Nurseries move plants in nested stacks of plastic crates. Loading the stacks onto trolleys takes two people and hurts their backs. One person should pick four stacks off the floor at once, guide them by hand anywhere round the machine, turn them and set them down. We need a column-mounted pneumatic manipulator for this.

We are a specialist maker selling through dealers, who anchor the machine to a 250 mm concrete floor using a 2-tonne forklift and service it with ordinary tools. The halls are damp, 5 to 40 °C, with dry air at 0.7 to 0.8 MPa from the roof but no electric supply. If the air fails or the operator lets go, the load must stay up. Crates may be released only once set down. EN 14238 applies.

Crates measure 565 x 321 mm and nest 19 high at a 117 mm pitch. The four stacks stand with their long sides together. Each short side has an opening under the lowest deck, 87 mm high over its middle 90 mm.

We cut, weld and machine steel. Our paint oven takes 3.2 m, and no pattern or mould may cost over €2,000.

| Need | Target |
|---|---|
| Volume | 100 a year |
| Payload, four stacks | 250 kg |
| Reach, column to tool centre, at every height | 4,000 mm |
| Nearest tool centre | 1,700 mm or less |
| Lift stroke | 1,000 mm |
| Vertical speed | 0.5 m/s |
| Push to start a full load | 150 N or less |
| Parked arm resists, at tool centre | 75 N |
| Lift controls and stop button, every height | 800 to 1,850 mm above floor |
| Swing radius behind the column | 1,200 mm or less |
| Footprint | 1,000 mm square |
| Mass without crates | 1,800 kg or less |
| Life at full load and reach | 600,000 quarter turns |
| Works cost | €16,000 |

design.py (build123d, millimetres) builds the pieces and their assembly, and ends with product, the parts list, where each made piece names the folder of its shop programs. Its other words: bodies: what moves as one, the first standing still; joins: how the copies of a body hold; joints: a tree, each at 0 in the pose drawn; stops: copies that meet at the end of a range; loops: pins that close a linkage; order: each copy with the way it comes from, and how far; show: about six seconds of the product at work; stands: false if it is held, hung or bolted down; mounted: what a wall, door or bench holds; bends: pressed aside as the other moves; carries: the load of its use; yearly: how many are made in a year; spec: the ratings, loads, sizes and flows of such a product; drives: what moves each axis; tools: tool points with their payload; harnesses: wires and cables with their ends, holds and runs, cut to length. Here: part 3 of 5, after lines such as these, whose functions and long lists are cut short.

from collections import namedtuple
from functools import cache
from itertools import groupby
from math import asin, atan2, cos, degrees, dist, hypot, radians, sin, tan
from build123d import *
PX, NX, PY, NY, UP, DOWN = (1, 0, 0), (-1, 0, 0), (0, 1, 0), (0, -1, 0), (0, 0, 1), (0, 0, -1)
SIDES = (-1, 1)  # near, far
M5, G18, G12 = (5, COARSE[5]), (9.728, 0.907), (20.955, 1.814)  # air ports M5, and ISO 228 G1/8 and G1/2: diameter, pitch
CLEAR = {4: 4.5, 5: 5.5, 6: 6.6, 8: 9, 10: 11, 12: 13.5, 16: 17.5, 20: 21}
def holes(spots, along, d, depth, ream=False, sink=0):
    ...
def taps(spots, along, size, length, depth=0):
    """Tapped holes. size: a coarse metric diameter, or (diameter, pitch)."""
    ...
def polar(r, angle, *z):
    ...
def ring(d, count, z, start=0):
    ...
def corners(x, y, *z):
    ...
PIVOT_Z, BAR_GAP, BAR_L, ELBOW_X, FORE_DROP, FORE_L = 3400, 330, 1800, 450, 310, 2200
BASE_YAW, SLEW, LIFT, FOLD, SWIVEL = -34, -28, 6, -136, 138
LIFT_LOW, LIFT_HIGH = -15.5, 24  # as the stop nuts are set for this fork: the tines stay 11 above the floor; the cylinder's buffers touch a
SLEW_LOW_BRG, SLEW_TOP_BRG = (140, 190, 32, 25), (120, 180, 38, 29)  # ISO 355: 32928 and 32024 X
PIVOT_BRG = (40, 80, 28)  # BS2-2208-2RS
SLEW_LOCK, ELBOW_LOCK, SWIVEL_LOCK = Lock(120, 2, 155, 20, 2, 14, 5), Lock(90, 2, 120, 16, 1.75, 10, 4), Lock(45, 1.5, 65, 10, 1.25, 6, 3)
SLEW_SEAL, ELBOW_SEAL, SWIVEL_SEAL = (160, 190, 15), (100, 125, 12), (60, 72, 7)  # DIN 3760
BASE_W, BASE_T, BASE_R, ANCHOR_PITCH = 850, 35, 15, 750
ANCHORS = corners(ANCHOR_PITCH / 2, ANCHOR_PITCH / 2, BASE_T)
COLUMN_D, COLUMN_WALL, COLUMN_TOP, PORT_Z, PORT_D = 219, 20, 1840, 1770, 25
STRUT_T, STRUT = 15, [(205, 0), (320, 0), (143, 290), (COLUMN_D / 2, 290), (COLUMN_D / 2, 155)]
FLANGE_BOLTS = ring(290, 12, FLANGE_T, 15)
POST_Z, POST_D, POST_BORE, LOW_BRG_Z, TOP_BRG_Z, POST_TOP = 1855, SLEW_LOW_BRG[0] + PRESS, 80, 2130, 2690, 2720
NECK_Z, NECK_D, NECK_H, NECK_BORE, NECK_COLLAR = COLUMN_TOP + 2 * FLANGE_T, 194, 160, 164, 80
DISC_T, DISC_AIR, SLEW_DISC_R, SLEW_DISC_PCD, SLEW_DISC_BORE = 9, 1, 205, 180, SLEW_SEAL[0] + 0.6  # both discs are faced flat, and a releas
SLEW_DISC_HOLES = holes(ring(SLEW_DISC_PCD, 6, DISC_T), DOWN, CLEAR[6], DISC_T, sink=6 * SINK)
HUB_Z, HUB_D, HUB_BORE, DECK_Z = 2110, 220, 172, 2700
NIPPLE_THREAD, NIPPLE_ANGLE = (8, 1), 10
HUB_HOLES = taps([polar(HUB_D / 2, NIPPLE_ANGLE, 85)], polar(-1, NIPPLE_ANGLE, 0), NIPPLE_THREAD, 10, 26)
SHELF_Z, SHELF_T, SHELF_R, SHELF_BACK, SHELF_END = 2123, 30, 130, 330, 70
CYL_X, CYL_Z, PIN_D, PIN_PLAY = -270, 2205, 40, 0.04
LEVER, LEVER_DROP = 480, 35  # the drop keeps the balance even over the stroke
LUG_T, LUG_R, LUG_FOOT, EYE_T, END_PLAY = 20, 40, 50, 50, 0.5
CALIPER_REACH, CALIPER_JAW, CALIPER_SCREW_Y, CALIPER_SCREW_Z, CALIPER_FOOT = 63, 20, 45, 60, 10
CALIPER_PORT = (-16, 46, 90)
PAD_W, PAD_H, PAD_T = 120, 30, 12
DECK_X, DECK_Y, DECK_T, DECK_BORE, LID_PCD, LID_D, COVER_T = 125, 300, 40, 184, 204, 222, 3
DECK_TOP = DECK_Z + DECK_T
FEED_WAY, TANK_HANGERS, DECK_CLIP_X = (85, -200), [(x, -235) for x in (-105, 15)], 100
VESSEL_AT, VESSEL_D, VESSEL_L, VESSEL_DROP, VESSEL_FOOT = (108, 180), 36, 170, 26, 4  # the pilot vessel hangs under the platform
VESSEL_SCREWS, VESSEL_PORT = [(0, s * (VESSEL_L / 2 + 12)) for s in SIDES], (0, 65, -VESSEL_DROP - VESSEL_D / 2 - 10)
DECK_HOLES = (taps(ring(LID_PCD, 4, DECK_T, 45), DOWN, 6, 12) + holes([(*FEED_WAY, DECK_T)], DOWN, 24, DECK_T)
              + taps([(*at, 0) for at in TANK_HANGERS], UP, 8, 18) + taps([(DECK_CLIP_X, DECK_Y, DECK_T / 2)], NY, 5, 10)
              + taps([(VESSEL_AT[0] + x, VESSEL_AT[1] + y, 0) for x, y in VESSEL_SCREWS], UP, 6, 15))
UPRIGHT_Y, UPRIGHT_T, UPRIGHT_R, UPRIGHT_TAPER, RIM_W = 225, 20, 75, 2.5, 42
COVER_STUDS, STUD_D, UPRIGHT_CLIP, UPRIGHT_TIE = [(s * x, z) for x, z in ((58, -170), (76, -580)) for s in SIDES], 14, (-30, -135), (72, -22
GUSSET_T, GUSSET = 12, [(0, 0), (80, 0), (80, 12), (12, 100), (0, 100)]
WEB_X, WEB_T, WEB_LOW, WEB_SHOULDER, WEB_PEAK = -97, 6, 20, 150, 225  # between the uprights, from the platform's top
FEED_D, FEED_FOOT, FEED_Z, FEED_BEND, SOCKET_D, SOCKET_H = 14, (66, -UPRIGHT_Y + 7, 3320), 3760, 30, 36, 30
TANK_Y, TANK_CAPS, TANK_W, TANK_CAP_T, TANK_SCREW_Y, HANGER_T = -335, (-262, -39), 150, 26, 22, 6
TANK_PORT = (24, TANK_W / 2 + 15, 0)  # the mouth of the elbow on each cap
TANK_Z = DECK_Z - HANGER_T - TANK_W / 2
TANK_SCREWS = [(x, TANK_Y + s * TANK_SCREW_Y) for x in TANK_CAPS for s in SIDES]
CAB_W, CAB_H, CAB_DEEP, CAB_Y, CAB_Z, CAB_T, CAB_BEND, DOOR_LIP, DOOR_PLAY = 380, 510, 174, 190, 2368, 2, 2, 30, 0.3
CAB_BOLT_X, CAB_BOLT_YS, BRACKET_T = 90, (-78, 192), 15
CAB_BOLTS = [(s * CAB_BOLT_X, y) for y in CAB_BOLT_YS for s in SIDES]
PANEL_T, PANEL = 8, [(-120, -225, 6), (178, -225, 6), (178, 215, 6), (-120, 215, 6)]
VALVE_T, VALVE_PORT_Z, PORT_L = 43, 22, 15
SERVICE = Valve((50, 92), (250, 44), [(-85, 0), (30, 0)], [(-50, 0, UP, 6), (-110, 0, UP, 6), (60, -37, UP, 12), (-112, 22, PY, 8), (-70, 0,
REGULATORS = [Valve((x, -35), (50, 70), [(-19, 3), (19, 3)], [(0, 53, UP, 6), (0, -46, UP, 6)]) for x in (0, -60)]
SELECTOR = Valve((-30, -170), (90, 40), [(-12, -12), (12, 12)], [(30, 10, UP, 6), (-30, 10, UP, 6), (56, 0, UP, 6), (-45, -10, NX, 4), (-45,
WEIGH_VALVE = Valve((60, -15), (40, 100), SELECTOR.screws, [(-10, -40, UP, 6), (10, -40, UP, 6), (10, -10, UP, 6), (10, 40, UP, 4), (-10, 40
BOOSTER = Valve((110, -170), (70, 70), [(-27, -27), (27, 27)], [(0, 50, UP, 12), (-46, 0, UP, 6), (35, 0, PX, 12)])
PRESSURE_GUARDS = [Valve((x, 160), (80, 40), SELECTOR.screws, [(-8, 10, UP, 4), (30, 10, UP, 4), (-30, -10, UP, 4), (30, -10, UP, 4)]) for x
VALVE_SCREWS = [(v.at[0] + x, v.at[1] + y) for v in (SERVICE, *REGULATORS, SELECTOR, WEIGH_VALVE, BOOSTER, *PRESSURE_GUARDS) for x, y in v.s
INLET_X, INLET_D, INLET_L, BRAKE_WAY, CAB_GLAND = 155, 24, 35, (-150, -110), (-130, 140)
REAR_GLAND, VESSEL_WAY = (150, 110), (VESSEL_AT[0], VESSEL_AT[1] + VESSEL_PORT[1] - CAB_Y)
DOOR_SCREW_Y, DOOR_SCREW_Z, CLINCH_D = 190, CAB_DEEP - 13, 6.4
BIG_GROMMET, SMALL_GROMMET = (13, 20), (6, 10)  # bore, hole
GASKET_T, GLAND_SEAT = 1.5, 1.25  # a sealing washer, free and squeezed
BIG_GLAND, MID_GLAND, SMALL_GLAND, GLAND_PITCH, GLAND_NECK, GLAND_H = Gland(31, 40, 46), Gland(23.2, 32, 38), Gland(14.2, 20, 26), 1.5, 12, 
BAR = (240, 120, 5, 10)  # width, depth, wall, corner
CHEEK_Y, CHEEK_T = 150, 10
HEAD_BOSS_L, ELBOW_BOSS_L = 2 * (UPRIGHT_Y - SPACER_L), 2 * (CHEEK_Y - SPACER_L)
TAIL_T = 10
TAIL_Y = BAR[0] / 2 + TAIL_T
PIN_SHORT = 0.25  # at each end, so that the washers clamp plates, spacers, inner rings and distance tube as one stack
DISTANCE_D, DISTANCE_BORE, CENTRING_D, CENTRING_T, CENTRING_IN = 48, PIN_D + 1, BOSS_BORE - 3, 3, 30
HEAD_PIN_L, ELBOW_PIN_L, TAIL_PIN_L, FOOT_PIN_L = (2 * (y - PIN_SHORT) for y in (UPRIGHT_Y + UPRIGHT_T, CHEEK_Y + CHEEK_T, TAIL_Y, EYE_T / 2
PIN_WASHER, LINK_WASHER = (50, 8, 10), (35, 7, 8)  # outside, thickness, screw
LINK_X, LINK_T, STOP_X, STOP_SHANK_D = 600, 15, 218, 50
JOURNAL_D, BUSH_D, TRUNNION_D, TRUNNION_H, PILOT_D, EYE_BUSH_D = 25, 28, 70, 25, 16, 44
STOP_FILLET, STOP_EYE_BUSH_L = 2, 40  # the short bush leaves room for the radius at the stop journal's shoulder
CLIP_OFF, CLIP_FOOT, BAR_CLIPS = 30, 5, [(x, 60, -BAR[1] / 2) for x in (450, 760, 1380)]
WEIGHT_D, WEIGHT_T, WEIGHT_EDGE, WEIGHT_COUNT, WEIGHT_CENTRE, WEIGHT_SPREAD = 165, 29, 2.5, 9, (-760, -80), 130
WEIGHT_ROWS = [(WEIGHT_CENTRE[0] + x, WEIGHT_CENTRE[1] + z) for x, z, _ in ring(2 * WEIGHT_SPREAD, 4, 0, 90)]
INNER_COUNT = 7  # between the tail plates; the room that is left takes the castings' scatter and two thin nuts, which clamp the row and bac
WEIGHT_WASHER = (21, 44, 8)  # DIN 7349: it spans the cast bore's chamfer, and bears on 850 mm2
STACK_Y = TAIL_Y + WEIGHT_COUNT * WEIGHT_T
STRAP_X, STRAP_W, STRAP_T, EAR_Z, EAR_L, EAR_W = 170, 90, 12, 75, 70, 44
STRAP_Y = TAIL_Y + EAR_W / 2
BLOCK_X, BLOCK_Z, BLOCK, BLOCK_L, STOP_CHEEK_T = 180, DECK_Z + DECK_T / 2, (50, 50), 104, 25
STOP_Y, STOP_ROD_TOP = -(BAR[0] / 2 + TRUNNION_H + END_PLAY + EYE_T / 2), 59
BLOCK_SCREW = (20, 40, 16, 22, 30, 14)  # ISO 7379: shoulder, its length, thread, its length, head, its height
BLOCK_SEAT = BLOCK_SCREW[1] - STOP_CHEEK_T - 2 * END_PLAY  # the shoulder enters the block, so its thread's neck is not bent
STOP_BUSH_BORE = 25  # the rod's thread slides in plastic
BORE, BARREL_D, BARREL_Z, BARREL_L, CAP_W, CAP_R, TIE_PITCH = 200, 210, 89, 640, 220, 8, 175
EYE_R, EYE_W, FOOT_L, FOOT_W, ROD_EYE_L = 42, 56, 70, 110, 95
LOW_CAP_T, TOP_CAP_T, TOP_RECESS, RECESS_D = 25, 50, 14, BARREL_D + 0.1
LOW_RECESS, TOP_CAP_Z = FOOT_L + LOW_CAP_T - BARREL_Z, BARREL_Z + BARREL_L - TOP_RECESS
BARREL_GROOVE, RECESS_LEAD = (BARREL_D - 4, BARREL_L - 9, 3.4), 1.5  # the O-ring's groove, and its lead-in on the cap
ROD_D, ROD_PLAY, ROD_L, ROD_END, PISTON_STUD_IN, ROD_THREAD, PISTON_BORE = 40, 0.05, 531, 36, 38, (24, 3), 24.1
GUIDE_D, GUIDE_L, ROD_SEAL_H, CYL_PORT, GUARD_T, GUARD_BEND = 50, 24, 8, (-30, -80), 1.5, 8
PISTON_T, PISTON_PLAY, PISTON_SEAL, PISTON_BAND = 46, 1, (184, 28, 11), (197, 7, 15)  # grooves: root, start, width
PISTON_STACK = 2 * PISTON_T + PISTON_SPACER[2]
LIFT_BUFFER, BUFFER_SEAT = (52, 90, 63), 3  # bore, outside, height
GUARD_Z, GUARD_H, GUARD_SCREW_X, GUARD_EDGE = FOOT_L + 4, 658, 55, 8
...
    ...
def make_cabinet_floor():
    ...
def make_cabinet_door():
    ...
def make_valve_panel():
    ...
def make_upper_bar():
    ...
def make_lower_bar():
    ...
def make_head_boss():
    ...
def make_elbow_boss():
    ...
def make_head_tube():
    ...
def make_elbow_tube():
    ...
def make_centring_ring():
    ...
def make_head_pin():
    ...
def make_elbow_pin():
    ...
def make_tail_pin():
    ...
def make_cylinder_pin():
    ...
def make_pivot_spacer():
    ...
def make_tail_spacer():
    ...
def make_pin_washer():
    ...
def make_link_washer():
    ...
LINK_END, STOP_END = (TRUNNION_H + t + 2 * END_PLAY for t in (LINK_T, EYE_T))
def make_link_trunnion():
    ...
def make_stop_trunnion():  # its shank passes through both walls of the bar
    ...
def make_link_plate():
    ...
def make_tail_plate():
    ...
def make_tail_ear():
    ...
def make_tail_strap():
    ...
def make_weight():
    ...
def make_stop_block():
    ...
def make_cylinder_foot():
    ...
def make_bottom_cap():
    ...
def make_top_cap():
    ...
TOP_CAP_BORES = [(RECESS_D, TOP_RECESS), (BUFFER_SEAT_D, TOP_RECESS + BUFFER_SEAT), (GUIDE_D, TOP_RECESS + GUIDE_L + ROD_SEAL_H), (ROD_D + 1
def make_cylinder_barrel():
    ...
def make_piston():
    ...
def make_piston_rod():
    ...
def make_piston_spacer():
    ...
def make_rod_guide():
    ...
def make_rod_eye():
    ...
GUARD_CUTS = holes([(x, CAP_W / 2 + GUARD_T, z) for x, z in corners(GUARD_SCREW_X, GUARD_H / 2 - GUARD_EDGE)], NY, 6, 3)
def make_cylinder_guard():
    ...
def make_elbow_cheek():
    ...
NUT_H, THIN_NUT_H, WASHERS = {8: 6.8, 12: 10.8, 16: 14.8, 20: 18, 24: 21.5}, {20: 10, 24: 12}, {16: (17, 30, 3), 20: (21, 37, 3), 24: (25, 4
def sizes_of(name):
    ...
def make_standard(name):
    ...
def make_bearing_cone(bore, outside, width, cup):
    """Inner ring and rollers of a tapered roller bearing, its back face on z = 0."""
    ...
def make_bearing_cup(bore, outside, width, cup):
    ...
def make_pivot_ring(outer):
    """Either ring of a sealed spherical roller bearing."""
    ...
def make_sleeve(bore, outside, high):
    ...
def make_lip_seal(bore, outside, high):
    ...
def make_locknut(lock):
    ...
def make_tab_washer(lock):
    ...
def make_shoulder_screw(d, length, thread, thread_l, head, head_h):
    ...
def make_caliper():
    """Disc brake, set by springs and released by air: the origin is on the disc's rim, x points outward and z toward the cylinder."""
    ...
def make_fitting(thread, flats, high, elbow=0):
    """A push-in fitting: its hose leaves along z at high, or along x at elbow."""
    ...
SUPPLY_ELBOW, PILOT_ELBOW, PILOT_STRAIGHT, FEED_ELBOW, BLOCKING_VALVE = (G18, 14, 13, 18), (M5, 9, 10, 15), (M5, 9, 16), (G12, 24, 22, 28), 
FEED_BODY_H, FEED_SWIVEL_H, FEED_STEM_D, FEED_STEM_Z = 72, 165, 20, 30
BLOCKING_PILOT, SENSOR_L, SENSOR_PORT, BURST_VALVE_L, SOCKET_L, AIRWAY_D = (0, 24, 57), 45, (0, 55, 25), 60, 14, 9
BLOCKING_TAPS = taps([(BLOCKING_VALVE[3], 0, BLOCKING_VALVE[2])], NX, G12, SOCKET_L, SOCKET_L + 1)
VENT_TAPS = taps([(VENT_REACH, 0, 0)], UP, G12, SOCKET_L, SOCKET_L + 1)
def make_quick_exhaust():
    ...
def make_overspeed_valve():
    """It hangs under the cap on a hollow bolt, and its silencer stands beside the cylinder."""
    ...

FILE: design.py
def make_vent_silencer():
    with BuildPart() as piece:
        revolve(half_section([(G12[0], 0), (20, 50), (28, 145)], start=-6 * G12[1]), Axis.Z)
        hexagon(24, 0, 10)
    return piece.part


def make_blocking_valve():
    with BuildPart() as piece:
        add(make_fitting(*BLOCKING_VALVE))
        peg((0, 0, BLOCKING_PILOT[2] - 7), UP, 12, 13)
        peg(BLOCKING_PILOT, NY, 9, BLOCKING_PILOT[1])
        drill(BLOCKING_TAPS)
    return piece.part


def make_load_sensor():
    _, y, z = SENSOR_PORT
    with BuildPart() as piece:
        revolve(half_section([(G12[0], 0), (30, SENSOR_L)], [(AIRWAY_D, SENSOR_L - SOCKET_L), (G12[0], SENSOR_L)], -6 * G12[1], 0.5), Axis.Z)
        block((-12, 12), (12, y - 10), (z - 13, z + 13))
        block((-9, 9), (y - 10, y), (z - 5, z + 5))  # two push-in ports
    return piece.part


def make_hose_burst_valve():
    with BuildPart() as piece:
        revolve(half_section([(G12[0], 0), (22, BURST_VALVE_L)], start=-6 * G12[1]), Axis.Z)
        hexagon(27, 0, BURST_VALVE_L - 20)
        Hole(AIRWAY_D / 2)
    return piece.part


def make_pilot_vessel():
    """The origin is on the face that it hangs from."""
    with BuildPart() as piece:
        peg((0, -VESSEL_L / 2, -VESSEL_DROP), PY, VESSEL_D, VESSEL_L)
        fillet(piece.edges().filter_by(GeomType.CIRCLE), 6)
        for s, (_, y) in zip(SIDES, VESSEL_SCREWS):
            block((-9, 9), sorted((y - s * 26, y + s * 8)), (-VESSEL_FOOT, 0))
            block((-9, 9), sorted((y - s * 26, y - s * 20)), (-VESSEL_DROP, 0))
        peg(VESSEL_PORT, UP, 10, 14)
        drill(holes([(*at, 0) for at in VESSEL_SCREWS], DOWN, CLEAR[6], VESSEL_FOOT))
    return piece.part


def make_feed_swivel():
    return turned([(G12[0], 0), (24, 10), (40, FEED_BODY_H)], [(8, FEED_STEM_Z), (FEED_STEM_D + 0.1, FEED_BODY_H)], -6 * G12[1])


def make_feed_stem():
    return turned([(FEED_STEM_D, 95), (28, 140), (18, FEED_SWIVEL_H)], 8, FEED_STEM_Z)


def make_reservoir():
    with BuildPart() as piece:
        peg((TANK_CAPS[0], 0, 0), PX, TANK_W - 18, TANK_CAPS[1] - TANK_CAPS[0])
        for x in TANK_CAPS:
            with BuildSketch(Plane.YZ.offset(x)):
                RectangleRounded(TANK_W, TANK_W, 42)
            extrude(amount=TANK_CAP_T / 2, both=True)
            peg((x, TANK_W / 2, 0), PY, 22, 27)
            peg((x, TANK_PORT[1], 0), PX, 18, TANK_PORT[0])
        for y, z in corners(52, 52):
            peg((TANK_CAPS[0] - 23, y, z), PX, 12, TANK_CAPS[1] - TANK_CAPS[0] + 46)
        peg((TANK_CAPS[0], 0, 30), NX, 26, 130)  # safety valve and drain
        peg((TANK_CAPS[0] - 120, 0, 0), UP, 40, 95)
        drill(TANK_TAPS)
    return piece.part


TANK_TAPS = taps([(x, y - TANK_Y, TANK_W / 2) for x, y in TANK_SCREWS], DOWN, 8, 17)


def valve_body(valve):
    """The block of a panel valve with its push-in ports; one that faces the door from beside the block is an elbow."""
    Box(*valve.size, VALVE_T, align=(Align.CENTER, Align.CENTER, Align.MIN))
    for x, y, way, d in valve.ports:
        peg(valve_mouth(x, y, way), -Vector(way), d + 6, PORT_L + (way == UP) * (VALVE_T - VALVE_PORT_Z + d))
        for off, size, axis in zip((x, y), valve.size, (PX, PY)):
            if abs(off) > size / 2:
                peg((x, y, VALVE_PORT_Z), Vector(axis) * -off, d + 4, abs(off))
    drill(holes([(*at, VALVE_T) for at in valve.screws], DOWN, CLEAR[5], VALVE_T))


def valve_mouth(x, y, way):
    return Vector(x, y, VALVE_T if way == UP else VALVE_PORT_Z) + Vector(way) * PORT_L


def make_service_unit():
    x = INLET_X - SERVICE.at[0]
    with BuildPart() as piece:
        valve_body(SERVICE)
        peg((x, 0, 0), DOWN, INLET_D - 2, INLET_L)
        peg((x, 0, VALVE_PORT_Z), NY, 36, 115)  # filter bowl
        peg((x - 40, 0, VALVE_T), UP, 32, 28)  # lockable knob
    return piece.part


def make_regulator():
    with BuildPart() as piece:
        valve_body(REGULATORS[0])
        peg((0, -19, VALVE_T), UP, 30, 55)  # knob
        peg((0, 24, VALVE_T), UP, 12, 10)
        peg((0, 24, VALVE_T + 10), UP, 40, 20)  # gauge
    return piece.part


def make_selector_valve():
    with BuildPart() as piece:
        valve_body(SELECTOR)
    return piece.part


def make_weigh_valve():
    with BuildPart() as piece:
        valve_body(WEIGH_VALVE)
    return piece.part


def make_pressure_guard():
    with BuildPart() as piece:
        valve_body(PRESSURE_GUARDS[0])
        peg((-28, 9, VALVE_T), UP, 16, 12)  # setting screw
    return piece.part


def make_booster():
    with BuildPart() as piece:
        valve_body(BOOSTER)
        peg((0, 0, VALVE_T), UP, 62, 24)  # diaphragm case
        peg((0, 0, VALVE_PORT_Z), NY, 22, 70)  # exhaust silencer
    return piece.part


def make_gland(gland):
    with BuildPart() as piece:
        revolve(half_section([(gland.thread, 0), (gland.flats - 4, GLAND_H)], start=-GLAND_NECK), Axis.Z)
        hexagon(gland.flats, 0, 7)
        Hole(gland.bore / 2)
    return piece.part


def make_gland_seal(gland):
    return round_plate(gland.flats, GASKET_T, cuts=[(CENTRE, gland.thread)])


def make_gland_nut(gland):
    with BuildPart() as piece:
        hexagon(gland.flats, 0, 6)
        Hole(gland.thread / 2)
    return piece.part


def make_column_plug():
    return turned([(PORT_D + 0.8, -COLUMN_WALL - 1), (PORT_D, 0), (PORT_D + 11, 3)], [(PORT_D - 2.4, 0), (0, 3)], -COLUMN_WALL - 3, 0.3)


def make_grommet(bore, hole):
    return turned([(hole, 0), (hole + 5, 2)], bore, -7, 0.4)


def make_conduit_clip():
    """The conduit runs along x, beside and above the screw."""
    with BuildPart() as piece:
        with BuildSketch(Plane.YZ):
            Polygon((-10, 0), (CLIP_OFF + 8, 0), (CLIP_OFF + 8, 14), (CLIP_OFF - 8, 14), (CLIP_OFF - 14, CLIP_FOOT), (-10, CLIP_FOOT), align=None)
            with Locations((CLIP_OFF, CLIP_OFF)):
                Circle(BIG_GLAND.bore / 2 + 2.5)
                Circle(BIG_GLAND.bore / 2, mode=Mode.SUBTRACT)
        extrude(amount=7, both=True)
        peg((0, 0, 0), UP, CLEAR[5], CLIP_FOOT, Mode.SUBTRACT)
    return piece.part


TIE_X, TIE_H, TIE_FOOT = 14, 8, 4


def make_tie_mount():
    """The hose runs along x, over the bridge for its tie."""
    with BuildPart() as piece:
        block((-8, TIE_X + 7), (-6, 6), (0, TIE_FOOT))
        block((TIE_X - 7, TIE_X + 7), (-4, 4), (0, TIE_H))
        block((TIE_X - 4, TIE_X + 4), (-6, 6), (0, TIE_H - 3), Mode.SUBTRACT)
        peg((0, 0, 0), UP, CLEAR[4], TIE_FOOT, Mode.SUBTRACT)
    return piece.part


def make_lid_hinge():
    """The origin is on the lid's rim; x points into the box and z toward the lid's face."""
    slope = tan(radians(BOX_DRAFT))
    step, (_, box_face), (_, lid_face) = LID_OVER + LID_LAP * slope, *HINGE_LEAVES
    with BuildPart() as piece:
        with BuildSketch(Plane.XZ):
            add(outline([(0, -0.5), (0, 0), (23 * slope, 23), (lid_face, 23), (lid_face, -3), (box_face, -7), (box_face, -19), (step + 19 * slope, -19), (step + 0.5 * slope, -0.5)]))
            with Locations((-4.5, -3)):
                Circle(5)
        extrude(amount=HINGE_L / 2, both=True)
        drill(HINGE_HOLES)
    return piece.part


def make_tube_plug(w, h, wall, r):
    with BuildPart() as piece:
        with BuildSketch():
            RectangleRounded(w, h, r)
        extrude(amount=4)
        with BuildSketch():
            hollow_section(w - 2 * wall, h - 2 * wall, 1.5, r - wall)
        extrude(amount=-12)
    return piece.part


CLAMP_CYL_TAPS = taps([(RAIL[0] / 2 - RAIL[2], y - CLAMP_CYL_Y, 0) for y in CLAMP_CYL_SCREWS], NX, 5, 7, 7.2)
CLAMP_CYL_BACK = -12
CLAMP_PORTS = taps([(CLAMP_CYL_BACK, CLAMP_PORT_Y - CLAMP_CYL_Y, s * CLAMP_PORT_Z) for s in SIDES], PX, M5, 6.5)
ROD_END_X = SLIDE_T - SLEEVE_L
CLAMP_ROD_TAPS = taps([(ROD_END_X, 0, 0)], NX, 6, 2 * ROD_END_X)


def make_clamp_cylinder():
    with BuildPart() as piece:
        block((CLAMP_CYL_BACK, RAIL[0] / 2 - RAIL[2]), (0, CLAMP_CYL_L), (-22, 22))
        peg((0, CLAMP_CYL_L, 0), NY, 8.1, 100, Mode.SUBTRACT)
        drill(CLAMP_CYL_TAPS + CLAMP_PORTS)
    return piece.part


def make_clamp_rod():
    with BuildPart() as piece:
        Box(2 * ROD_END_X, 20, 24)
        peg((0, 0, 0), NY, 8, CARRIAGE_Y - CLAMP_CYL_Y - CLAMP_CYL_L + 95)
        drill(CLAMP_ROD_TAPS)
    return piece.part


BUTTON_PORT, BUTTON_D = (0, 42, -24), 20
BEZEL = (BUTTON_D - 0.08, 29, 8)  # bore, outside, height; pressed onto the valve's neck


def make_button_valve():
    with BuildPart() as piece:
        block((-17, 17), (-24, 24), (-40, 0))
        block((-8, 8), (24, BUTTON_PORT[1]), (BUTTON_PORT[2] - 4, BUTTON_PORT[2] + 4))
        revolve(half_section([(BUTTON_THREAD[0], 16), (BUTTON_D, BUTTON_BLOCK_L + 14)]), Axis.Z)
    return piece.part


def make_lever_valve():
    with BuildPart() as piece:
        add(make_button_valve())
        revolve(half_section([(19, BUTTON_BLOCK_L + 20), (9, BUTTON_BLOCK_L + 42)], start=BUTTON_BLOCK_L + 2, edge=2), Axis.Z)
    return piece.part


def make_stop_mushroom():
    return turned([(26, 12), (40, 24)], [(BUTTON_D, 10), (0, 24)], edge=4)


FEELER_PORT = (-24, -25, -24)


def make_feeler_valve():
    with BuildPart() as piece:
        block((-4, 0), (-30, 30), (-9, 9))
        block((-42, 0), (-15, 15), (-34, 20))
        block((FEELER_PORT[0] - 8, FEELER_PORT[0] + 8), (FEELER_PORT[1], -15), (FEELER_PORT[2] - 4, FEELER_PORT[2] + 4))
        peg((0, 0, -15), NX, 10, MAST_BACK - CRATE_X - FLAP_T)
        drill(holes([(0, s * FEELER_SCREW_Y, 0) for s in SIDES], NX, CLEAR[4], 4))
    return piece.part


TERMINAL_T, TERMINAL_PORTS = 8, {"in": ((50, -80, 55), UP), "buttons": ((48, -68, -85), DOWN), "feeler": ((48, -18, -85), DOWN), "clamps": ((48, 74, -85), DOWN)}
TERMINAL_PLUGS = {"in": (36, len(PASSAGES)), "buttons": (52, 16), "feeler": (24, 2), "clamps": (38, 8)}  # multi-tube connectors: diameter, tubes


def make_valve_terminal():
    with BuildPart() as piece:
        block((0, TERMINAL_T), (-96, 96), (-120, 84))
        block((0, 30), (-96, 96), (-72, 42))
        for k in range(6):
            block((30, 66), (32 * k - 95, 32 * k - 65), (-72, 42))
        for name, (at, way) in TERMINAL_PORTS.items():
            d, count = TERMINAL_PLUGS[name]
            peg(at, -Vector(way), d, 16)
            for collet, tube in zip(ring(d - 12, count, 0), PASSAGES.values() if name == "in" else [4] * count):
                peg(Vector(at) + Vector(collet), -Vector(way), tube, 10, Mode.SUBTRACT)
        drill(holes([(0, y, z) for y, z in BOX_SCREWS], PX, CLEAR[6], TERMINAL_T))
    return piece.part


def make_crate_stack():
    """Nested plant crates; the origin is under the lowest deck."""
    gap, top = CRATE_PITCH - CRATE_RIM, (CRATE_COUNT - 1) * CRATE_PITCH + CRATE_RIM
    decks = [(0, k * CRATE_PITCH) for k in range(1, CRATE_COUNT)]

    def long_window(h):
        return outline([(-258, -h), (258, -h), (236, 0, 25), (-236, 0, 25)])

    def end_window(h):
        return outline([(-126, -h), (126, -h), (118, -32, 12), (58, -32), (52, 0, 10), (-52, 0, 10), (-58, -32), (-118, -32, 12)])

    with BuildPart() as piece:
        with BuildSketch(Plane.XY.offset(-CRATE_FOOT)):
            RectangleRounded(*CRATE, 14)
            with GridLocations(76, 90, 6, 3):
                Rectangle(56, 70, mode=Mode.SUBTRACT)
        extrude(amount=top + CRATE_FOOT)
        for plane, window in ((Plane.XZ, long_window), (Plane.YZ, end_window)):
            lowest, other = window(CRATE_FOOT), window(gap)
            with BuildSketch(plane):
                add(lowest)
                with Locations(*decks):
                    add(other)
            extrude(amount=CRATE[0], both=True, mode=Mode.SUBTRACT)
    return piece.part


# ================================================================ frames of the links
def tail_pin_from_foot(lift):
    x, z = polar(-hypot(LEVER, LEVER_DROP), lift + degrees(atan2(LEVER_DROP, LEVER)))
    return x - CYL_X, PIVOT_Z + z - CYL_Z


def stop_pin_from_block(lift):
    x, z = polar(STOP_X, lift)
    return x - BLOCK_X, PIVOT_Z - BAR_GAP + z - BLOCK_Z


GROUND, HEAD = Rot(0, 0, BASE_YAW), Rot(0, 0, SLEW)
UPPER, LOWER = (HEAD * Pos(0, 0, z) * Rot(0, -LIFT, 0) for z in (PIVOT_Z, PIVOT_Z - BAR_GAP))
ELBOW = UPPER * Pos(BAR_L, 0, 0) * Rot(0, LIFT, 0)
ELBOW_HUB = ELBOW * Pos(ELBOW_X, 0, ELBOW_HUB_Z)
LINKS = LOWER * Pos(LINK_X, 0, 0) * Rot(0, LIFT, 0) * Pos(0, 0, BAR_GAP / 2)
CYLINDER = HEAD * Pos(CYL_X, 0, CYL_Z) * Rot(0, degrees(atan2(*tail_pin_from_foot(LIFT))), 0)
ROD_EYE = CYLINDER * Pos(0, 0, hypot(*tail_pin_from_foot(LIFT)))
ROD = ROD_EYE * Pos(0, 0, -ROD_EYE_L - ROD_L)
PISTONS = [ROD * Pos(0, 0, -PISTON_T), ROD * Pos(0, 0, PISTON_T - PISTON_STACK) * Rot(180, 0, 0)]
VENT_VALVE = CYLINDER * Location(Plane((*VENT_AT, FOOT_L), NY, DOWN))
WEIGH_FITTING = CYLINDER * Location(Plane((*WEIGH_PORT, TOP_CAP_Z + TOP_CAP_T), NY, UP))
STOP_BLOCK = HEAD * Pos(BLOCK_X, STOP_Y, BLOCK_Z) * Rot(0, degrees(atan2(*stop_pin_from_block(LIFT))), 0)
STOP_ROD = STOP_BLOCK * Pos(0, 0, hypot(*stop_pin_from_block(LIFT)))
STOP_NUT_ZS = (BLOCK[1] / 2 - hypot(*stop_pin_from_block(LIFT_LOW)), -BLOCK[1] / 2 - hypot(*stop_pin_from_block(LIFT_HIGH)) - NUT_H[24])
FOREARM = ELBOW * Pos(ELBOW_X, 0, -FORE_DROP) * Rot(0, 0, FOLD)
TIP = FOREARM * Pos(FORE_L, 0, 0)
TOOL = TIP * Rot(0, 0, SWIVEL)
FACING_X = Location(Plane.YZ)  # a piece's x, y, z along y, z, x
FACING_Y = Rot(90, 0, 0)  # a piece's x, y, z along x, z, -y
FLIP = Rot(180, 0, 0)
CABINET = HEAD * Pos(0, CAB_Y, CAB_Z)
VALVES = CABINET * Location(Plane((0, CAB_T + PANEL_T, 0), NX, PY))
FEED = HEAD * Pos(0, 0, FEED_Z) * Rot(0, 0, degrees(atan2(FEED_FOOT[1], FEED_FOOT[0])))
TANK = HEAD * Pos(0, TANK_Y, TANK_Z)
FORK = TOOL * Pos(MAST_X, 0, BEAM_Z)
TINES = [FORK * Pos(0, y, 0) for y in TINE_YS]
TINE_AXES = [place * Pos(0, 0, -(BEAM[1] + TINE[1]) / 2 - SEAT_T) for place in TINES]
RAILS = [TOOL * Pos(RAIL_X, 0, z) for z in RAIL_ZS]
RAIL_ENDS = [rail * turn for rail in RAILS for turn in (FLIP, Pos())]
CARRIAGES = [end * Pos(0, CARRIAGE_Y, 0) for end in RAIL_ENDS]
BANJOS = [end * Pos(0, CLAMP_CYL_Y, 0) * Location(Plane(h.at, NY, NX)) for end in RAIL_ENDS for h in CLAMP_PORTS]
HANDLES = [TOOL * Pos(HANDLE_X, 0, HANDLE_Z) * turn for turn in (FLIP, Pos())]
STAYS = [half * Pos(-STAY_OFF, STAY_Y, 0) for half in HANDLES]
BUTTON_SPOTS = [*((s, stay, z) for s, stay in zip(SIDES, STAYS) for z in BUTTON_ZS), (SIDES[0], STAYS[0], LOW_STOP_Z)]
BUTTONS = [stay * Pos(-BUTTON_BACK, -(STAY_D + BUTTON_BLOCK[0]) / 2, s * z) * FACING_X for s, stay, z in BUTTON_SPOTS]
BUTTON_VALVES = [place * Rot(0, 0, 180 * (k % (2 * len(BUTTON_ZS)) < len(BUTTON_ZS))) for k, place in enumerate(BUTTONS)]
REACH_Z, LAP_X = HANDLE_Z + SQUARE[1], (MAST_FRONT + POST_X - SQUARE[0] / 2) / 2
VALVE_BOX = TOOL * Location(Plane((BOX_X + BOX_DEEP, 0, BOX_Z), NY, NX))
BOX_LID = TOOL * Pos(BOX_X + BOX_DEEP - LID_LAP, 0, BOX_Z) * FACING_X
HINGES = [BOX_LID * Pos(-LID_HALF - WALL_OVER, s * HINGE_Y, 0) for s in SIDES]
SCREW_BOSSES = [frame * Pos(s * (half - BOX_WALL - z * tan(radians(BOX_DRAFT))), y, z) * Rot(0, 0, 90 - 90 * s) * Rot(0, -90 - BOX_DRAFT, 0)
                for frame, half, s, z, ys in ((VALVE_BOX, BOX[0] / 2, -1, LID_LAP / 2, (-HINGE_Y, HINGE_Y)), (VALVE_BOX, BOX[0] / 2, 1, LID_LAP - HINGE_LEAVES[0][0], HINGE_YS),
                                              (BOX_LID, LID_HALF, -1, HINGE_LEAVES[1][0], HINGE_YS)) for y in ys]
TERMINAL = TOOL * Pos(BOX_X + BOX_WALL, 0, BOX_Z)


def beside(frame, y, t):
    """Two upright plates, t thick, whose inner faces stand y to either side."""
    return [frame * Pos(0, -y, 0) * FACING_Y, frame * Pos(0, y + t, 0) * FACING_Y]


def midway(frame, t):
    return frame * Pos(0, t / 2, 0) * FACING_Y


def outward(frame, y):
    """Two places, y to either side, whose z points outward."""
    return [frame * aim((0, s * y, 0), (0, s, 0)) for s in SIDES]


def heads(frame, drillings, above=0):
    """Places for the screws of these holes."""
    return [frame * aim(Vector(h.at) - Vector(h.along) * above, -Vector(h.along)) for h in drillings]


def clip(frame, at, normal, toward):
    return frame * Location(Plane(at, Vector(toward).cross(Vector(normal)), normal))


def copies(piece, places):
    return [place * piece for place in places]


PIVOTS = [(bar * Pos(x, 0, 0), length) for bar in (UPPER, LOWER) for x, length in ((0, HEAD_BOSS_L), (BAR_L, ELBOW_BOSS_L))]
PINS = [(UPPER, HEAD_PIN_L), (LOWER, HEAD_PIN_L), (PIVOTS[1][0], ELBOW_PIN_L), (PIVOTS[3][0], ELBOW_PIN_L), (UPPER * Pos(-LEVER, 0, -LEVER_DROP), TAIL_PIN_L), (CYLINDER, FOOT_PIN_L)]
TRUNNIONS = [place for bar in (UPPER, LOWER) for place in outward(bar * Pos(LINK_X, 0, 0), BAR[0] / 2)]
STOP_TRUNNION = outward(LOWER * Pos(STOP_X, 0, 0), BAR[0] / 2)[0]
TRUNNION_ENDS = [place * Pos(0, 0, LINK_END) for place in TRUNNIONS]
PIN_ENDS = [p for place, length in PINS for p in outward(place, length / 2 + PIN_SHORT)] + [STOP_TRUNNION * Pos(0, 0, STOP_END)]
ROWS = [UPPER * Pos(x, 0, z) for x, z in WEIGHT_ROWS]
INNER_Y = BAR[0] / 2 - INNER_COUNT * WEIGHT_T
WEIGHTS = ([place for k in range(WEIGHT_COUNT) for row in ROWS for place in outward(row, TAIL_Y + k * WEIGHT_T)]
           + [row * aim((0, BAR[0] / 2 - k * WEIGHT_T, 0), NY) for k in range(INNER_COUNT) for row in ROWS])
UPRIGHTS = HEAD * Pos(0, 0, PIVOT_Z)
SLEW_DISC, ELBOW_DISC = GROUND * Pos(0, 0, NECK_Z + NECK_H), ELBOW_HUB * Pos(0, 0, -DISC_T)
CALIPERS = [HEAD * Rot(0, 0, -90) * Pos(SLEW_DISC_R, 0, NECK_Z + NECK_H + DISC_T / 2), FOREARM * Rot(0, 0, 180) * Pos(ELBOW_DISC_R, 0, HUB_ON_FORE - DISC_T / 2) * FLIP]
EXHAUSTS = [place * Location(Plane(CALIPER_PORT, NX, PY)) for place in CALIPERS]
ELBOW_BEARINGS = [ELBOW_HUB * Pos(0, 0, ELBOW_SEATS[0]), ELBOW_HUB * Pos(0, 0, ELBOW_SEATS[1]) * FLIP]
BRIDGE = ELBOW * Pos(ELBOW_X, 0, -FORE_DROP - FOLD_STOP_T / 2)
SWIVEL_BEARINGS = [TIP * Pos(0, 0, SWIVEL_SEAT), TIP * Pos(0, 0, SWIVEL_TOP) * FLIP]
GUARDS = [CYLINDER * Pos(0, 0, GUARD_Z + GUARD_H / 2) * Rot(0, 0, a) for a in (180, 0)]
CLIPS = [clip(HEAD, (DECK_CLIP_X, DECK_Y, BLOCK_Z), PY, PX), clip(UPRIGHTS, (UPRIGHT_CLIP[0], UPRIGHT_Y, UPRIGHT_CLIP[1]), NY, UP),
         *(clip(UPPER, at, DOWN, PY) for at in BAR_CLIPS), clip(ELBOW, (ELBOW_WEB_X, 0, ELBOW_LOW_Z + ELBOW_PLATE_T + WEB_CLIP[1]), NX, PY),
         *(clip(FOREARM, at, DOWN, PY) for at in FORE_CLIPS), clip(TIP, (0, TIP_D / 2 + BAND_T, BAND_Z), PY, DOWN)]
TIE_MOUNTS = [*(TOOL * Location(Plane((x, -MAST_Y, z), DOWN, NY)) for x, z in MAST_TIES), UPRIGHTS * Location(Plane((UPRIGHT_TIE[0], -UPRIGHT_Y, UPRIGHT_TIE[1]), DOWN, PY)),
              CYLINDER * Pos(0, 0, TOP_CAP_Z) * Location(Plane(CAP_TIE, NY, PX)), *(TOOL * Location(Plane((MAST_X, MAST_Y, z), DOWN, PY)) for z in FAR_TIES),
              *(end * Location(Plane((-RAIL[0] / 2, y, 0), PY, NX)) for end in RAIL_ENDS for y in RAIL_TIES)]
SWIVEL_FITTINGS = [TIP * Rot(0, 0, a) * Location(Plane((SWIVEL_D / 2, 0, z), (0, 3, 1), PX)) for a, z in zip(PORT_ANGLES, AIR_ZS)]
NECK_FITTINGS = [TOOL * Pos(0, 0, TOOL_FLANGE_Z) * Location(Plane(at, NY, NX)) for at in NECK_PORTS]
BRAKE_FITTING = TIP * aim((-SWIVEL_D / 2, 0, BRAKE_Z), NX)
FEED_FITTING = FEED * Pos(0, 0, -SOCKET_H / 2) * FLIP
LOAD_SENSOR = CYLINDER * Location(Plane((CYL_PORT[0], -CAP_W / 2, TOP_CAP_Z + CYL_PORT_Z), DOWN, NY))
CYLINDER_VALVE = LOAD_SENSOR * Pos(0, 0, SENSOR_L)
BURST_VALVE = heads(CYLINDER_VALVE, BLOCKING_TAPS)[0]
VESSEL = HEAD * Pos(*VESSEL_AT, DECK_Z)
BIG_GLANDS = [CABINET * Pos(-CAB_GLAND[0], CAB_GLAND[1], CAB_H / 2), VALVE_BOX * aim(box_floor(*DROP_GLANDS[0]), -Vector(BOX_FLOOR_IN))]
FEELER_GLAND = VALVE_BOX * aim(box_floor(*DROP_GLANDS[1]), -Vector(BOX_FLOOR_IN))
NECK_GLAND, CLAMP_GLAND = (VALVE_BOX * Pos(*at, BOX_DEEP) for at in BACK_GLANDS)
MID_GLANDS = [NECK_GLAND, CABINET * Pos(-REAR_GLAND[0], REAR_GLAND[1], CAB_H / 2), CLAMP_GLAND]
# Plate clamps: the outer face of the rear plate, with z through the clamp, and the length that the bolts grip.
RAIL_CLAMPS = [(rail * Pos(-RAIL[0] / 2 - CLAMP_T, 0, 0) * FACING_X, RAIL[0] + MAST[0] + 2 * CLAMP_T, MAST_CLAMP_BOLTS) for rail in RAILS]
REACH_CLAMP = (TOOL * Pos(MAST_BACK - CLAMP_T, 0, REACH_Z) * FACING_X, MAST[0] + 2 * CLAMP_T, MAST_CLAMP_BOLTS)
LAP_CLAMP = (TOOL * Pos(LAP_X, 0, HANDLE_Z - SQUARE[1] / 2 - CLAMP_T) * Rot(0, 0, 90), 2 * (SQUARE[1] + CLAMP_T), POST_CLAMP_BOLTS)
HANDLE_CLAMP = (TOOL * Pos(POST_X - SQUARE[0] / 2 - CLAMP_T, 0, HANDLE_Z) * FACING_X, SQUARE[0] + 2 * CLAMP_T, POST_CLAMP_BOLTS)


def front_plate(frame, grip, bolts):
    return frame * Pos(0, 0, grip - CLAMP_T)


def clamp_bolts(frame, grip, bolts):
    return [frame * Pos(*at, grip) for at in bolts]


def clamp_nuts(frame, grip, bolts):
    return [frame * Pos(*at) * FLIP for at in bolts]


def standard(name, places):
    return copies(make_standard(name), places)


if __name__ == "__main__":
    assembly = Compound(children=[
        GROUND * make_base_plate(),  # Base plate-1

        GROUND * Pos(0, 0, BASE_T) * make_column(),  # Column-1
        *copies(make_strut(), [midway(GROUND * Rot(0, 0, 45 + 90 * k) * Pos(0, 0, BASE_T), STRUT_T) for k in range(4)]),  # Strut
        GROUND * aim((COLUMN_D / 2, 0, PORT_Z), PX) * make_column_plug(),  # Column plug-1
        *standard("Anchor stud", [GROUND * Pos(x, y, sizes_of("Anchor stud")[1]) for x, y, _ in ANCHORS]),  # Anchor stud
        *standard("Anchor washer", [GROUND * Pos(at) for at in ANCHORS]),  # Anchor washer
        *standard("Anchor nut", [GROUND * Pos(x, y, z + WASHERS[20][2]) for x, y, z in ANCHORS]),  # Anchor nut
        *copies(make_flange(), [GROUND * Pos(0, 0, COLUMN_TOP), GROUND * Pos(0, 0, NECK_Z) * FLIP]),  # Flange
        *standard("Flange bolt", [GROUND * Pos(x, y, NECK_Z) for x, y, _ in FLANGE_BOLTS]),  # Flange bolt
        *standard("Flange washer", [GROUND * Pos(x, y, COLUMN_TOP) * FLIP for x, y, _ in FLANGE_BOLTS]),  # Flange washer
        *standard("Flange nut", [GROUND * Pos(x, y, COLUMN_TOP - WASHERS[16][2]) * FLIP for x, y, _ in FLANGE_BOLTS]),  # Flange nut
        GROUND * Pos(0, 0, POST_Z) * make_slew_post(),  # Slew post-1
        GROUND * Pos(0, 0, NECK_Z) * make_neck(),  # Neck-1
        SLEW_DISC * make_slew_disc(),  # Slew disc-1
        *standard("Slew disc screw", heads(SLEW_DISC, SLEW_DISC_HOLES)),  # Slew disc screw
        Pos(0, 0, HUB_Z + 1) * make_lip_seal(*SLEW_SEAL),  # Slew seal-1
        Pos(0, 0, LOW_BRG_Z) * make_bearing_cone(*SLEW_LOW_BRG),  # Lower slew cone-1
        Pos(0, 0, LOW_BRG_Z) * make_bearing_cup(*SLEW_LOW_BRG),  # Lower slew cup-1
        Pos(0, 0, TOP_BRG_Z) * FLIP * make_bearing_cone(*SLEW_TOP_BRG),  # Upper slew cone-1
        Pos(0, 0, TOP_BRG_Z) * FLIP * make_bearing_cup(*SLEW_TOP_BRG),  # Upper slew cup-1
        GROUND * Pos(0, 0, TOP_BRG_Z) * make_tab_washer(SLEW_LOCK),  # Slew tab washer-1
        GROUND * Pos(0, 0, TOP_BRG_Z + SLEW_LOCK.washer) * make_locknut(SLEW_LOCK),  # Slew locknut-1

        HEAD * Pos(0, 0, HUB_Z) * make_slew_hub(),  # Slew hub-1
        heads(HEAD * Pos(0, 0, HUB_Z), HUB_HOLES)[0] * turned([(NIPPLE_THREAD[0], 0), (11, 5), (5, 9), (6.5, 13)], start=-6),  # Grease nipple-1
        HEAD * Pos(0, 0, SHELF_Z) * make_cylinder_shelf(),  # Cylinder shelf-1
        *copies(make_cylinder_lug(), beside(HEAD * Pos(CYL_X, 0, CYL_Z), EYE_T / 2 + END_PLAY, LUG_T)),  # Cylinder lug
        CALIPERS[0] * Pos(-CALIPER_REACH - PAD_T, 0, CALIPER_SCREW_Z) * FACING_X * make_caliper_pad(),  # Caliper pad-1
        *copies(make_caliper(), CALIPERS),  # Brake caliper
        *copies(make_quick_exhaust(), EXHAUSTS),  # Quick exhaust
        *standard("Caliper screw", [c * aim((CALIPER_FOOT - CALIPER_REACH, s * CALIPER_SCREW_Y, CALIPER_SCREW_Z), PX) for c in CALIPERS for s in SIDES]),  # Caliper screw
        HEAD * Pos(0, 0, DECK_Z) * make_platform(),  # Platform-1
        HEAD * Pos(0, 0, DECK_TOP) * make_hub_cover(),  # Hub cover-1
        *standard("Hub cover screw", heads(HEAD * Pos(0, 0, DECK_Z), DECK_HOLES[:4], COVER_T)),  # Hub cover screw
        *copies(make_upright(), beside(UPRIGHTS, UPRIGHT_Y, UPRIGHT_T)),  # Upright
        *copies(make_upright_gusset(), [midway(HEAD * Pos(0, s * UPRIGHT_Y, DECK_TOP) * Rot(0, 0, -90 * s), GUSSET_T) for s in SIDES]),  # Upright gusset
        HEAD * Pos(WEB_X, 0, DECK_TOP) * FACING_X * make_head_web(),  # Head web-1
        *copies(make_cover_rim(), beside(UPRIGHTS, UPRIGHT_Y + UPRIGHT_T + RIM_W / 2, 0)),  # Cover rim
        *copies(make_upright_cover(), beside(UPRIGHTS, UPRIGHT_Y + UPRIGHT_T + RIM_W, COVER_T)),  # Upright cover
        *copies(make_cover_stud(), [UPRIGHTS * aim((x, s * (UPRIGHT_Y + UPRIGHT_T), z), (0, s, 0)) for s in SIDES for x, z in COVER_STUDS]),  # Cover stud
        *standard("Cover screw", [UPRIGHTS * aim((x, s * UPRIGHT_Y, z), (0, -s, 0)) for s in SIDES for x, z in COVER_STUDS]),  # Cover screw
        *copies(make_stop_cheek(), beside(HEAD * Pos(BLOCK_X, STOP_Y, BLOCK_Z) * Rot(0, 90, 0), BLOCK_L / 2 + 0.5, STOP_CHEEK_T)),  # Stop cheek
        FEED * Pos(hypot(*FEED_FOOT[:2]), 0, FEED_FOOT[2] - FEED_Z) * Rot(0, 0, 180) * make_feed_bracket(),  # Feed bracket-1
        FEED * Pos(0, 0, -SOCKET_H / 2) * make_feed_socket(),  # Feed socket-1
        FEED * Pos(0, 0, SOCKET_H / 2) * make_feed_swivel(),  # Feed swivel-1
        FEED * Pos(0, 0, SOCKET_H / 2) * make_feed_stem(),  # Feed stem-1
        FEED_FITTING * make_fitting(*FEED_ELBOW),  # Feed elbow-1
        HEAD * Pos(0, 0, DECK_Z - HANGER_T) * make_reservoir_hanger(),  # Reservoir hanger-1
        TANK * make_reservoir(),  # Reservoir-1
        *standard("Hanger screw", heads(TANK, TANK_TAPS, HANGER_T) + [HEAD * Pos(*at, DECK_Z - HANGER_T) * FLIP for at in TANK_HANGERS]),  # Hanger screw
        VESSEL * make_pilot_vessel(),  # Pilot vessel-1
        *standard("Vessel screw", [VESSEL * Pos(*at, -VESSEL_FOOT) * FLIP for at in VESSEL_SCREWS]),  # Vessel screw

        *copies(make_cabinet_bracket(), [HEAD * Pos(0, 0, CAB_Z + z - BRACKET_T / 2) for z in CAB_BOLT_YS]),  # Cabinet bracket
        CABINET * make_cabinet_shell(),  # Cabinet shell-1
        CABINET * Pos(0, 0, CAB_H / 2 - CAB_T) * make_cabinet_roof(),  # Cabinet roof-1
        CABINET * Pos(0, 0, -CAB_H / 2) * make_cabinet_floor(),  # Cabinet floor-1
        CABINET * make_cabinet_door(),  # Cabinet door-1
        *standard("Door nut", [CABINET * aim((s * (CAB_W / 2 - CAB_T), DOOR_SCREW_Z, z), (-s, 0, 0)) for s, z in DOOR_SCREWS]),  # Door nut
        *standard("Door screw", heads(CABINET, DOOR_CUTS)),  # Door screw
        VALVES * Pos(0, 0, -PANEL_T) * make_valve_panel(),  # Valve panel-1
        *standard("Cabinet screw", [VALVES * Pos(*at) for at in CAB_BOLTS]),  # Cabinet screw
        VALVES * Pos(*SERVICE.at) * make_service_unit(),  # Service unit-1
        *copies(make_regulator(), [VALVES * Pos(*v.at) for v in REGULATORS]),  # Regulator
        VALVES * Pos(*SELECTOR.at) * make_selector_valve(),  # Selector valve-1
        VALVES * Pos(*BOOSTER.at) * make_booster(),  # Booster-1
        VALVES * Pos(*WEIGH_VALVE.at) * make_weigh_valve(),  # Weigh valve-1
        *copies(make_pressure_guard(), [VALVES * Pos(*v.at) for v in PRESSURE_GUARDS]),  # Pressure guard
        *standard("Valve screw", [VALVES * Pos(*at, VALVE_T) for at in VALVE_SCREWS]),  # Valve screw
        CABINET * aim(LIFT_WAY, NX) * make_grommet(*BIG_GROMMET),  # Hose grommet-1
        *copies(make_grommet(*SMALL_GROMMET), [CABINET * aim((-BRAKE_WAY[0], 0, BRAKE_WAY[1]), NY), *(FOREARM * aim(at, PY) for at in FORE_WAYS), CABINET * Pos(*VESSEL_WAY, CAB_H / 2)]),  # Tube grommet
        *copies(make_gland_seal(BIG_GLAND), BIG_GLANDS),  # Large gland seal
        *copies(make_gland(BIG_GLAND), [g * Pos(0, 0, GLAND_SEAT) for g in BIG_GLANDS]),  # Large gland
        *copies(make_gland_nut(BIG_GLAND), [g * Pos(0, 0, -t) * FLIP for g, t in zip(BIG_GLANDS, (CAB_T, BOX_WALL))]),  # Large gland nut

        UPPER * make_upper_bar(),  # Upper bar-1
        LOWER * make_lower_bar(),  # Lower bar-1
        *copies(make_head_boss(), [place * FACING_Y for place, _ in PIVOTS[::2]]),  # Head boss
        *copies(make_elbow_boss(), [place * FACING_Y for place, _ in PIVOTS[1::2]]),  # Elbow boss
        *copies(make_pivot_ring(True), [p for place, length in PIVOTS for p in outward(place, length / 2 - PIVOT_BRG[2])]),  # Pivot outer ring
        *copies(make_pivot_ring(False), [p for place, length in PIVOTS for p in outward(place, length / 2 - PIVOT_BRG[2])]),  # Pivot inner ring
        *copies(make_pivot_spacer(), [p for place, length in PIVOTS for p in outward(place, length / 2)]),  # Pivot spacer
        *copies(make_head_tube(), [place * FACING_Y for place, _ in PIVOTS[::2]]),  # Head tube
        *copies(make_elbow_tube(), [place * FACING_Y for place, _ in PIVOTS[1::2]]),  # Elbow tube
        *copies(make_centring_ring(), [p for place, length in PIVOTS for p in outward(place, length / 2 - PIVOT_BRG[2] - CENTRING_IN)]),  # Centring ring
        *copies(make_head_pin(), [place * FACING_Y for place, _ in PINS[:2]]),  # Head pin
        *copies(make_elbow_pin(), [place * FACING_Y for place, _ in PINS[2:4]]),  # Elbow pin
        PINS[4][0] * FACING_Y * make_tail_pin(),  # Tail pin-1
        *copies(make_tail_spacer(), outward(PINS[4][0], EYE_T / 2 + END_PLAY)),  # Tail spacer
        CYLINDER * FACING_Y * make_cylinder_pin(),  # Cylinder pin-1
        *copies(make_pin_washer(), PIN_ENDS),  # Pin washer
        *standard("Pin screw", [place * Pos(0, 0, PIN_WASHER[1]) for place in PIN_ENDS]),  # Pin screw
        *copies(make_link_trunnion(), TRUNNIONS),  # Link trunnion
        STOP_TRUNNION * make_stop_trunnion(),  # Stop trunnion-1
        *copies(make_link_plate(), beside(LINKS, BAR[0] / 2 + TRUNNION_H + END_PLAY, LINK_T)),  # Link plate
        *copies(make_sleeve(JOURNAL_D, BUSH_D, LINK_T), [place * Pos(0, 0, TRUNNION_H + END_PLAY) for place in TRUNNIONS]),  # Link bush
        *copies(make_link_washer(), TRUNNION_ENDS),  # Link washer
        *standard("Link screw", [place * Pos(0, 0, LINK_WASHER[1]) for place in TRUNNION_ENDS]),  # Link screw
        *copies(make_tail_plate(), beside(UPPER, BAR[0] / 2, TAIL_T)),  # Tail plate
        *copies(make_tail_ear(), [UPPER * Pos(STRAP_X, s * STRAP_Y, EAR_Z) * Rot(0, 0, 90 - 90 * s) for s in SIDES]),  # Tail ear
        UPPER * Pos(STRAP_X, 0, -BAR[1] / 2 - STRAP_T) * make_tail_strap(),  # Tail strap-1
        *standard("Strap bolt", [UPPER * Pos(STRAP_X, s * STRAP_Y, EAR_Z + STRAP_T) for s in SIDES]),  # Strap bolt
        *standard("Strap nut", [UPPER * Pos(STRAP_X, s * STRAP_Y, -BAR[1] / 2 - STRAP_T) * FLIP for s in SIDES]),  # Strap nut
        *copies(make_weight(), WEIGHTS),  # Weight
        *standard("Long stud", [outward(row, sizes_of("Long stud")[1] / 2)[0] for row in ROWS]),  # Long stud
        *standard("Inner nut", [row * aim((0, y, 0), side) for y, side in ((INNER_Y - WEIGHT_WASHER[2], NY), (-BAR[0] / 2, PY)) for row in ROWS]),  # Inner nut
        *copies(make_sleeve(*WEIGHT_WASHER), [p for row in ROWS for p in outward(row, STACK_Y)] + [row * aim((0, INNER_Y, 0), NY) for row in ROWS]),  # Weight washer
        *standard("Weight nut", [p for row in ROWS for p in outward(row, STACK_Y + WEIGHT_WASHER[2])]),  # Weight nut

        STOP_BLOCK * FACING_Y * make_stop_block(),  # Stop block-1
        STOP_BLOCK * Pos(0, 0, -BLOCK[1] / 2) * make_sleeve(STOP_BUSH_BORE, BUSH_D, BLOCK[1]),  # Stop bush-1
        *copies(make_shoulder_screw(*BLOCK_SCREW), outward(STOP_BLOCK, BLOCK_L / 2 - BLOCK_SEAT + BLOCK_SCREW[1])),  # Block screw
        STOP_ROD * Pos(0, 0, -STOP_ROD_TOP) * make_standard("Stop rod"),  # Stop rod-1
        *standard("Stop nut", [STOP_ROD * Pos(0, 0, z) for z in (*STOP_NUT_ZS, STOP_NUT_ZS[0] + NUT_H[24], STOP_NUT_ZS[1] - NUT_H[24])]),  # Stop nut
        STOP_ROD * Pos(0, 0, -ROD_EYE_L - THIN_NUT_H[24]) * make_standard("Jam nut"),  # Jam nut-1
        midway(STOP_ROD, STOP_EYE_BUSH_L) * make_sleeve(PIN_D + 0.03, EYE_BUSH_D, STOP_EYE_BUSH_L),  # Stop eye bush-1

        midway(CYLINDER * FLIP, EYE_T) * make_cylinder_foot(),  # Cylinder foot-1
        *copies(make_sleeve(PIN_D + 0.03, EYE_BUSH_D, EYE_T), [midway(place, EYE_T) for place in (CYLINDER, ROD_EYE)]),  # Eye bush
        CYLINDER * Pos(0, 0, FOOT_L) * make_bottom_cap(),  # Bottom cap-1
        VENT_VALVE * make_overspeed_valve(),  # Overspeed valve-1
        heads(VENT_VALVE, VENT_TAPS)[0] * make_vent_silencer(),  # Vent silencer-1
        *copies(make_sleeve(*LIFT_BUFFER), [CYLINDER * Pos(0, 0, BARREL_Z - BUFFER_SEAT), CYLINDER * Pos(0, 0, BARREL_Z + BARREL_L + BUFFER_SEAT) * FLIP]),  # Lift buffer
        CYLINDER * Pos(0, 0, BARREL_Z) * make_cylinder_barrel(),  # Cylinder barrel-1
        CYLINDER * Pos(0, 0, BARREL_Z + BARREL_GROOVE[1] + BARREL_GROOVE[2] / 2) * make_standard("Barrel O-ring"),  # Barrel O-ring-1
        CYLINDER * Pos(0, 0, TOP_CAP_Z) * make_top_cap(),  # Top cap-1
        CYLINDER * Pos(0, 0, TOP_CAP_Z + TOP_RECESS) * make_rod_guide(),  # Rod guide-1
        CYLINDER * Pos(0, 0, TOP_CAP_Z + TOP_CAP_BORES[2][1]) * FLIP * make_lip_seal(ROD_D - ROD_PLAY, GUIDE_D, ROD_SEAL_H),  # Rod seal-1
        *standard("Tie rod", [CYLINDER * Pos(*at, TOP_CAP_Z + TOP_CAP_T + 20) for at in TIE_RODS]),  # Tie rod
        *standard("Tie nut", [CYLINDER * Pos(*at, z) for z in (FOOT_L - NUT_H[16], TOP_CAP_Z + TOP_CAP_T) for at in TIE_RODS]),  # Tie nut
        *copies(make_cylinder_guard(), GUARDS),  # Cylinder guard
        *standard("Guard screw", [p for guard in GUARDS for p in heads(guard, GUARD_CUTS)]),  # Guard screw
        LOAD_SENSOR * make_load_sensor(),  # Load sensor-1
        CYLINDER_VALVE * make_blocking_valve(),  # Blocking valve-1
        BURST_VALVE * make_hose_burst_valve(),  # Hose burst valve-1
        WEIGH_FITTING * make_fitting(*SUPPLY_ELBOW),  # Throttle elbow-1
        ROD * make_piston_rod(),  # Piston rod-1
        ROD * Pos(0, 0, PISTON_STUD_IN) * make_standard("Piston stud"),  # Piston stud-1
        *copies(make_piston(), PISTONS),  # Piston
        PISTONS[0] * FLIP * make_piston_spacer(),  # Piston spacer-1
        ROD * Pos(0, 0, -0.75) * make_standard("Piston O-ring"),  # Piston O-ring-1
        *copies(make_lip_seal(PISTON_SEAL[0], BORE, PISTON_SEAL[2] - 1), [place * Pos(0, 0, PISTON_SEAL[1]) for place in PISTONS]),  # Piston seal
        *copies(make_sleeve(PISTON_BAND[0], BORE - 0.1, PISTON_BAND[2] - 0.2), [place * Pos(0, 0, PISTON_BAND[1] + 0.1) for place in PISTONS]),  # Piston band
        PISTONS[1] * Pos(0, 0, PISTON_T) * make_standard("Piston washer"),  # Piston washer-1
        PISTONS[1] * Pos(0, 0, PISTON_T + WASHERS[24][2]) * make_standard("Piston nut"),  # Piston nut-1
        *copies(make_rod_eye(), [midway(place, EYE_T) for place in (ROD_EYE, STOP_ROD)]),  # Rod eye

        *copies(make_elbow_cheek(), beside(ELBOW, CHEEK_Y, CHEEK_T)),  # Elbow cheek
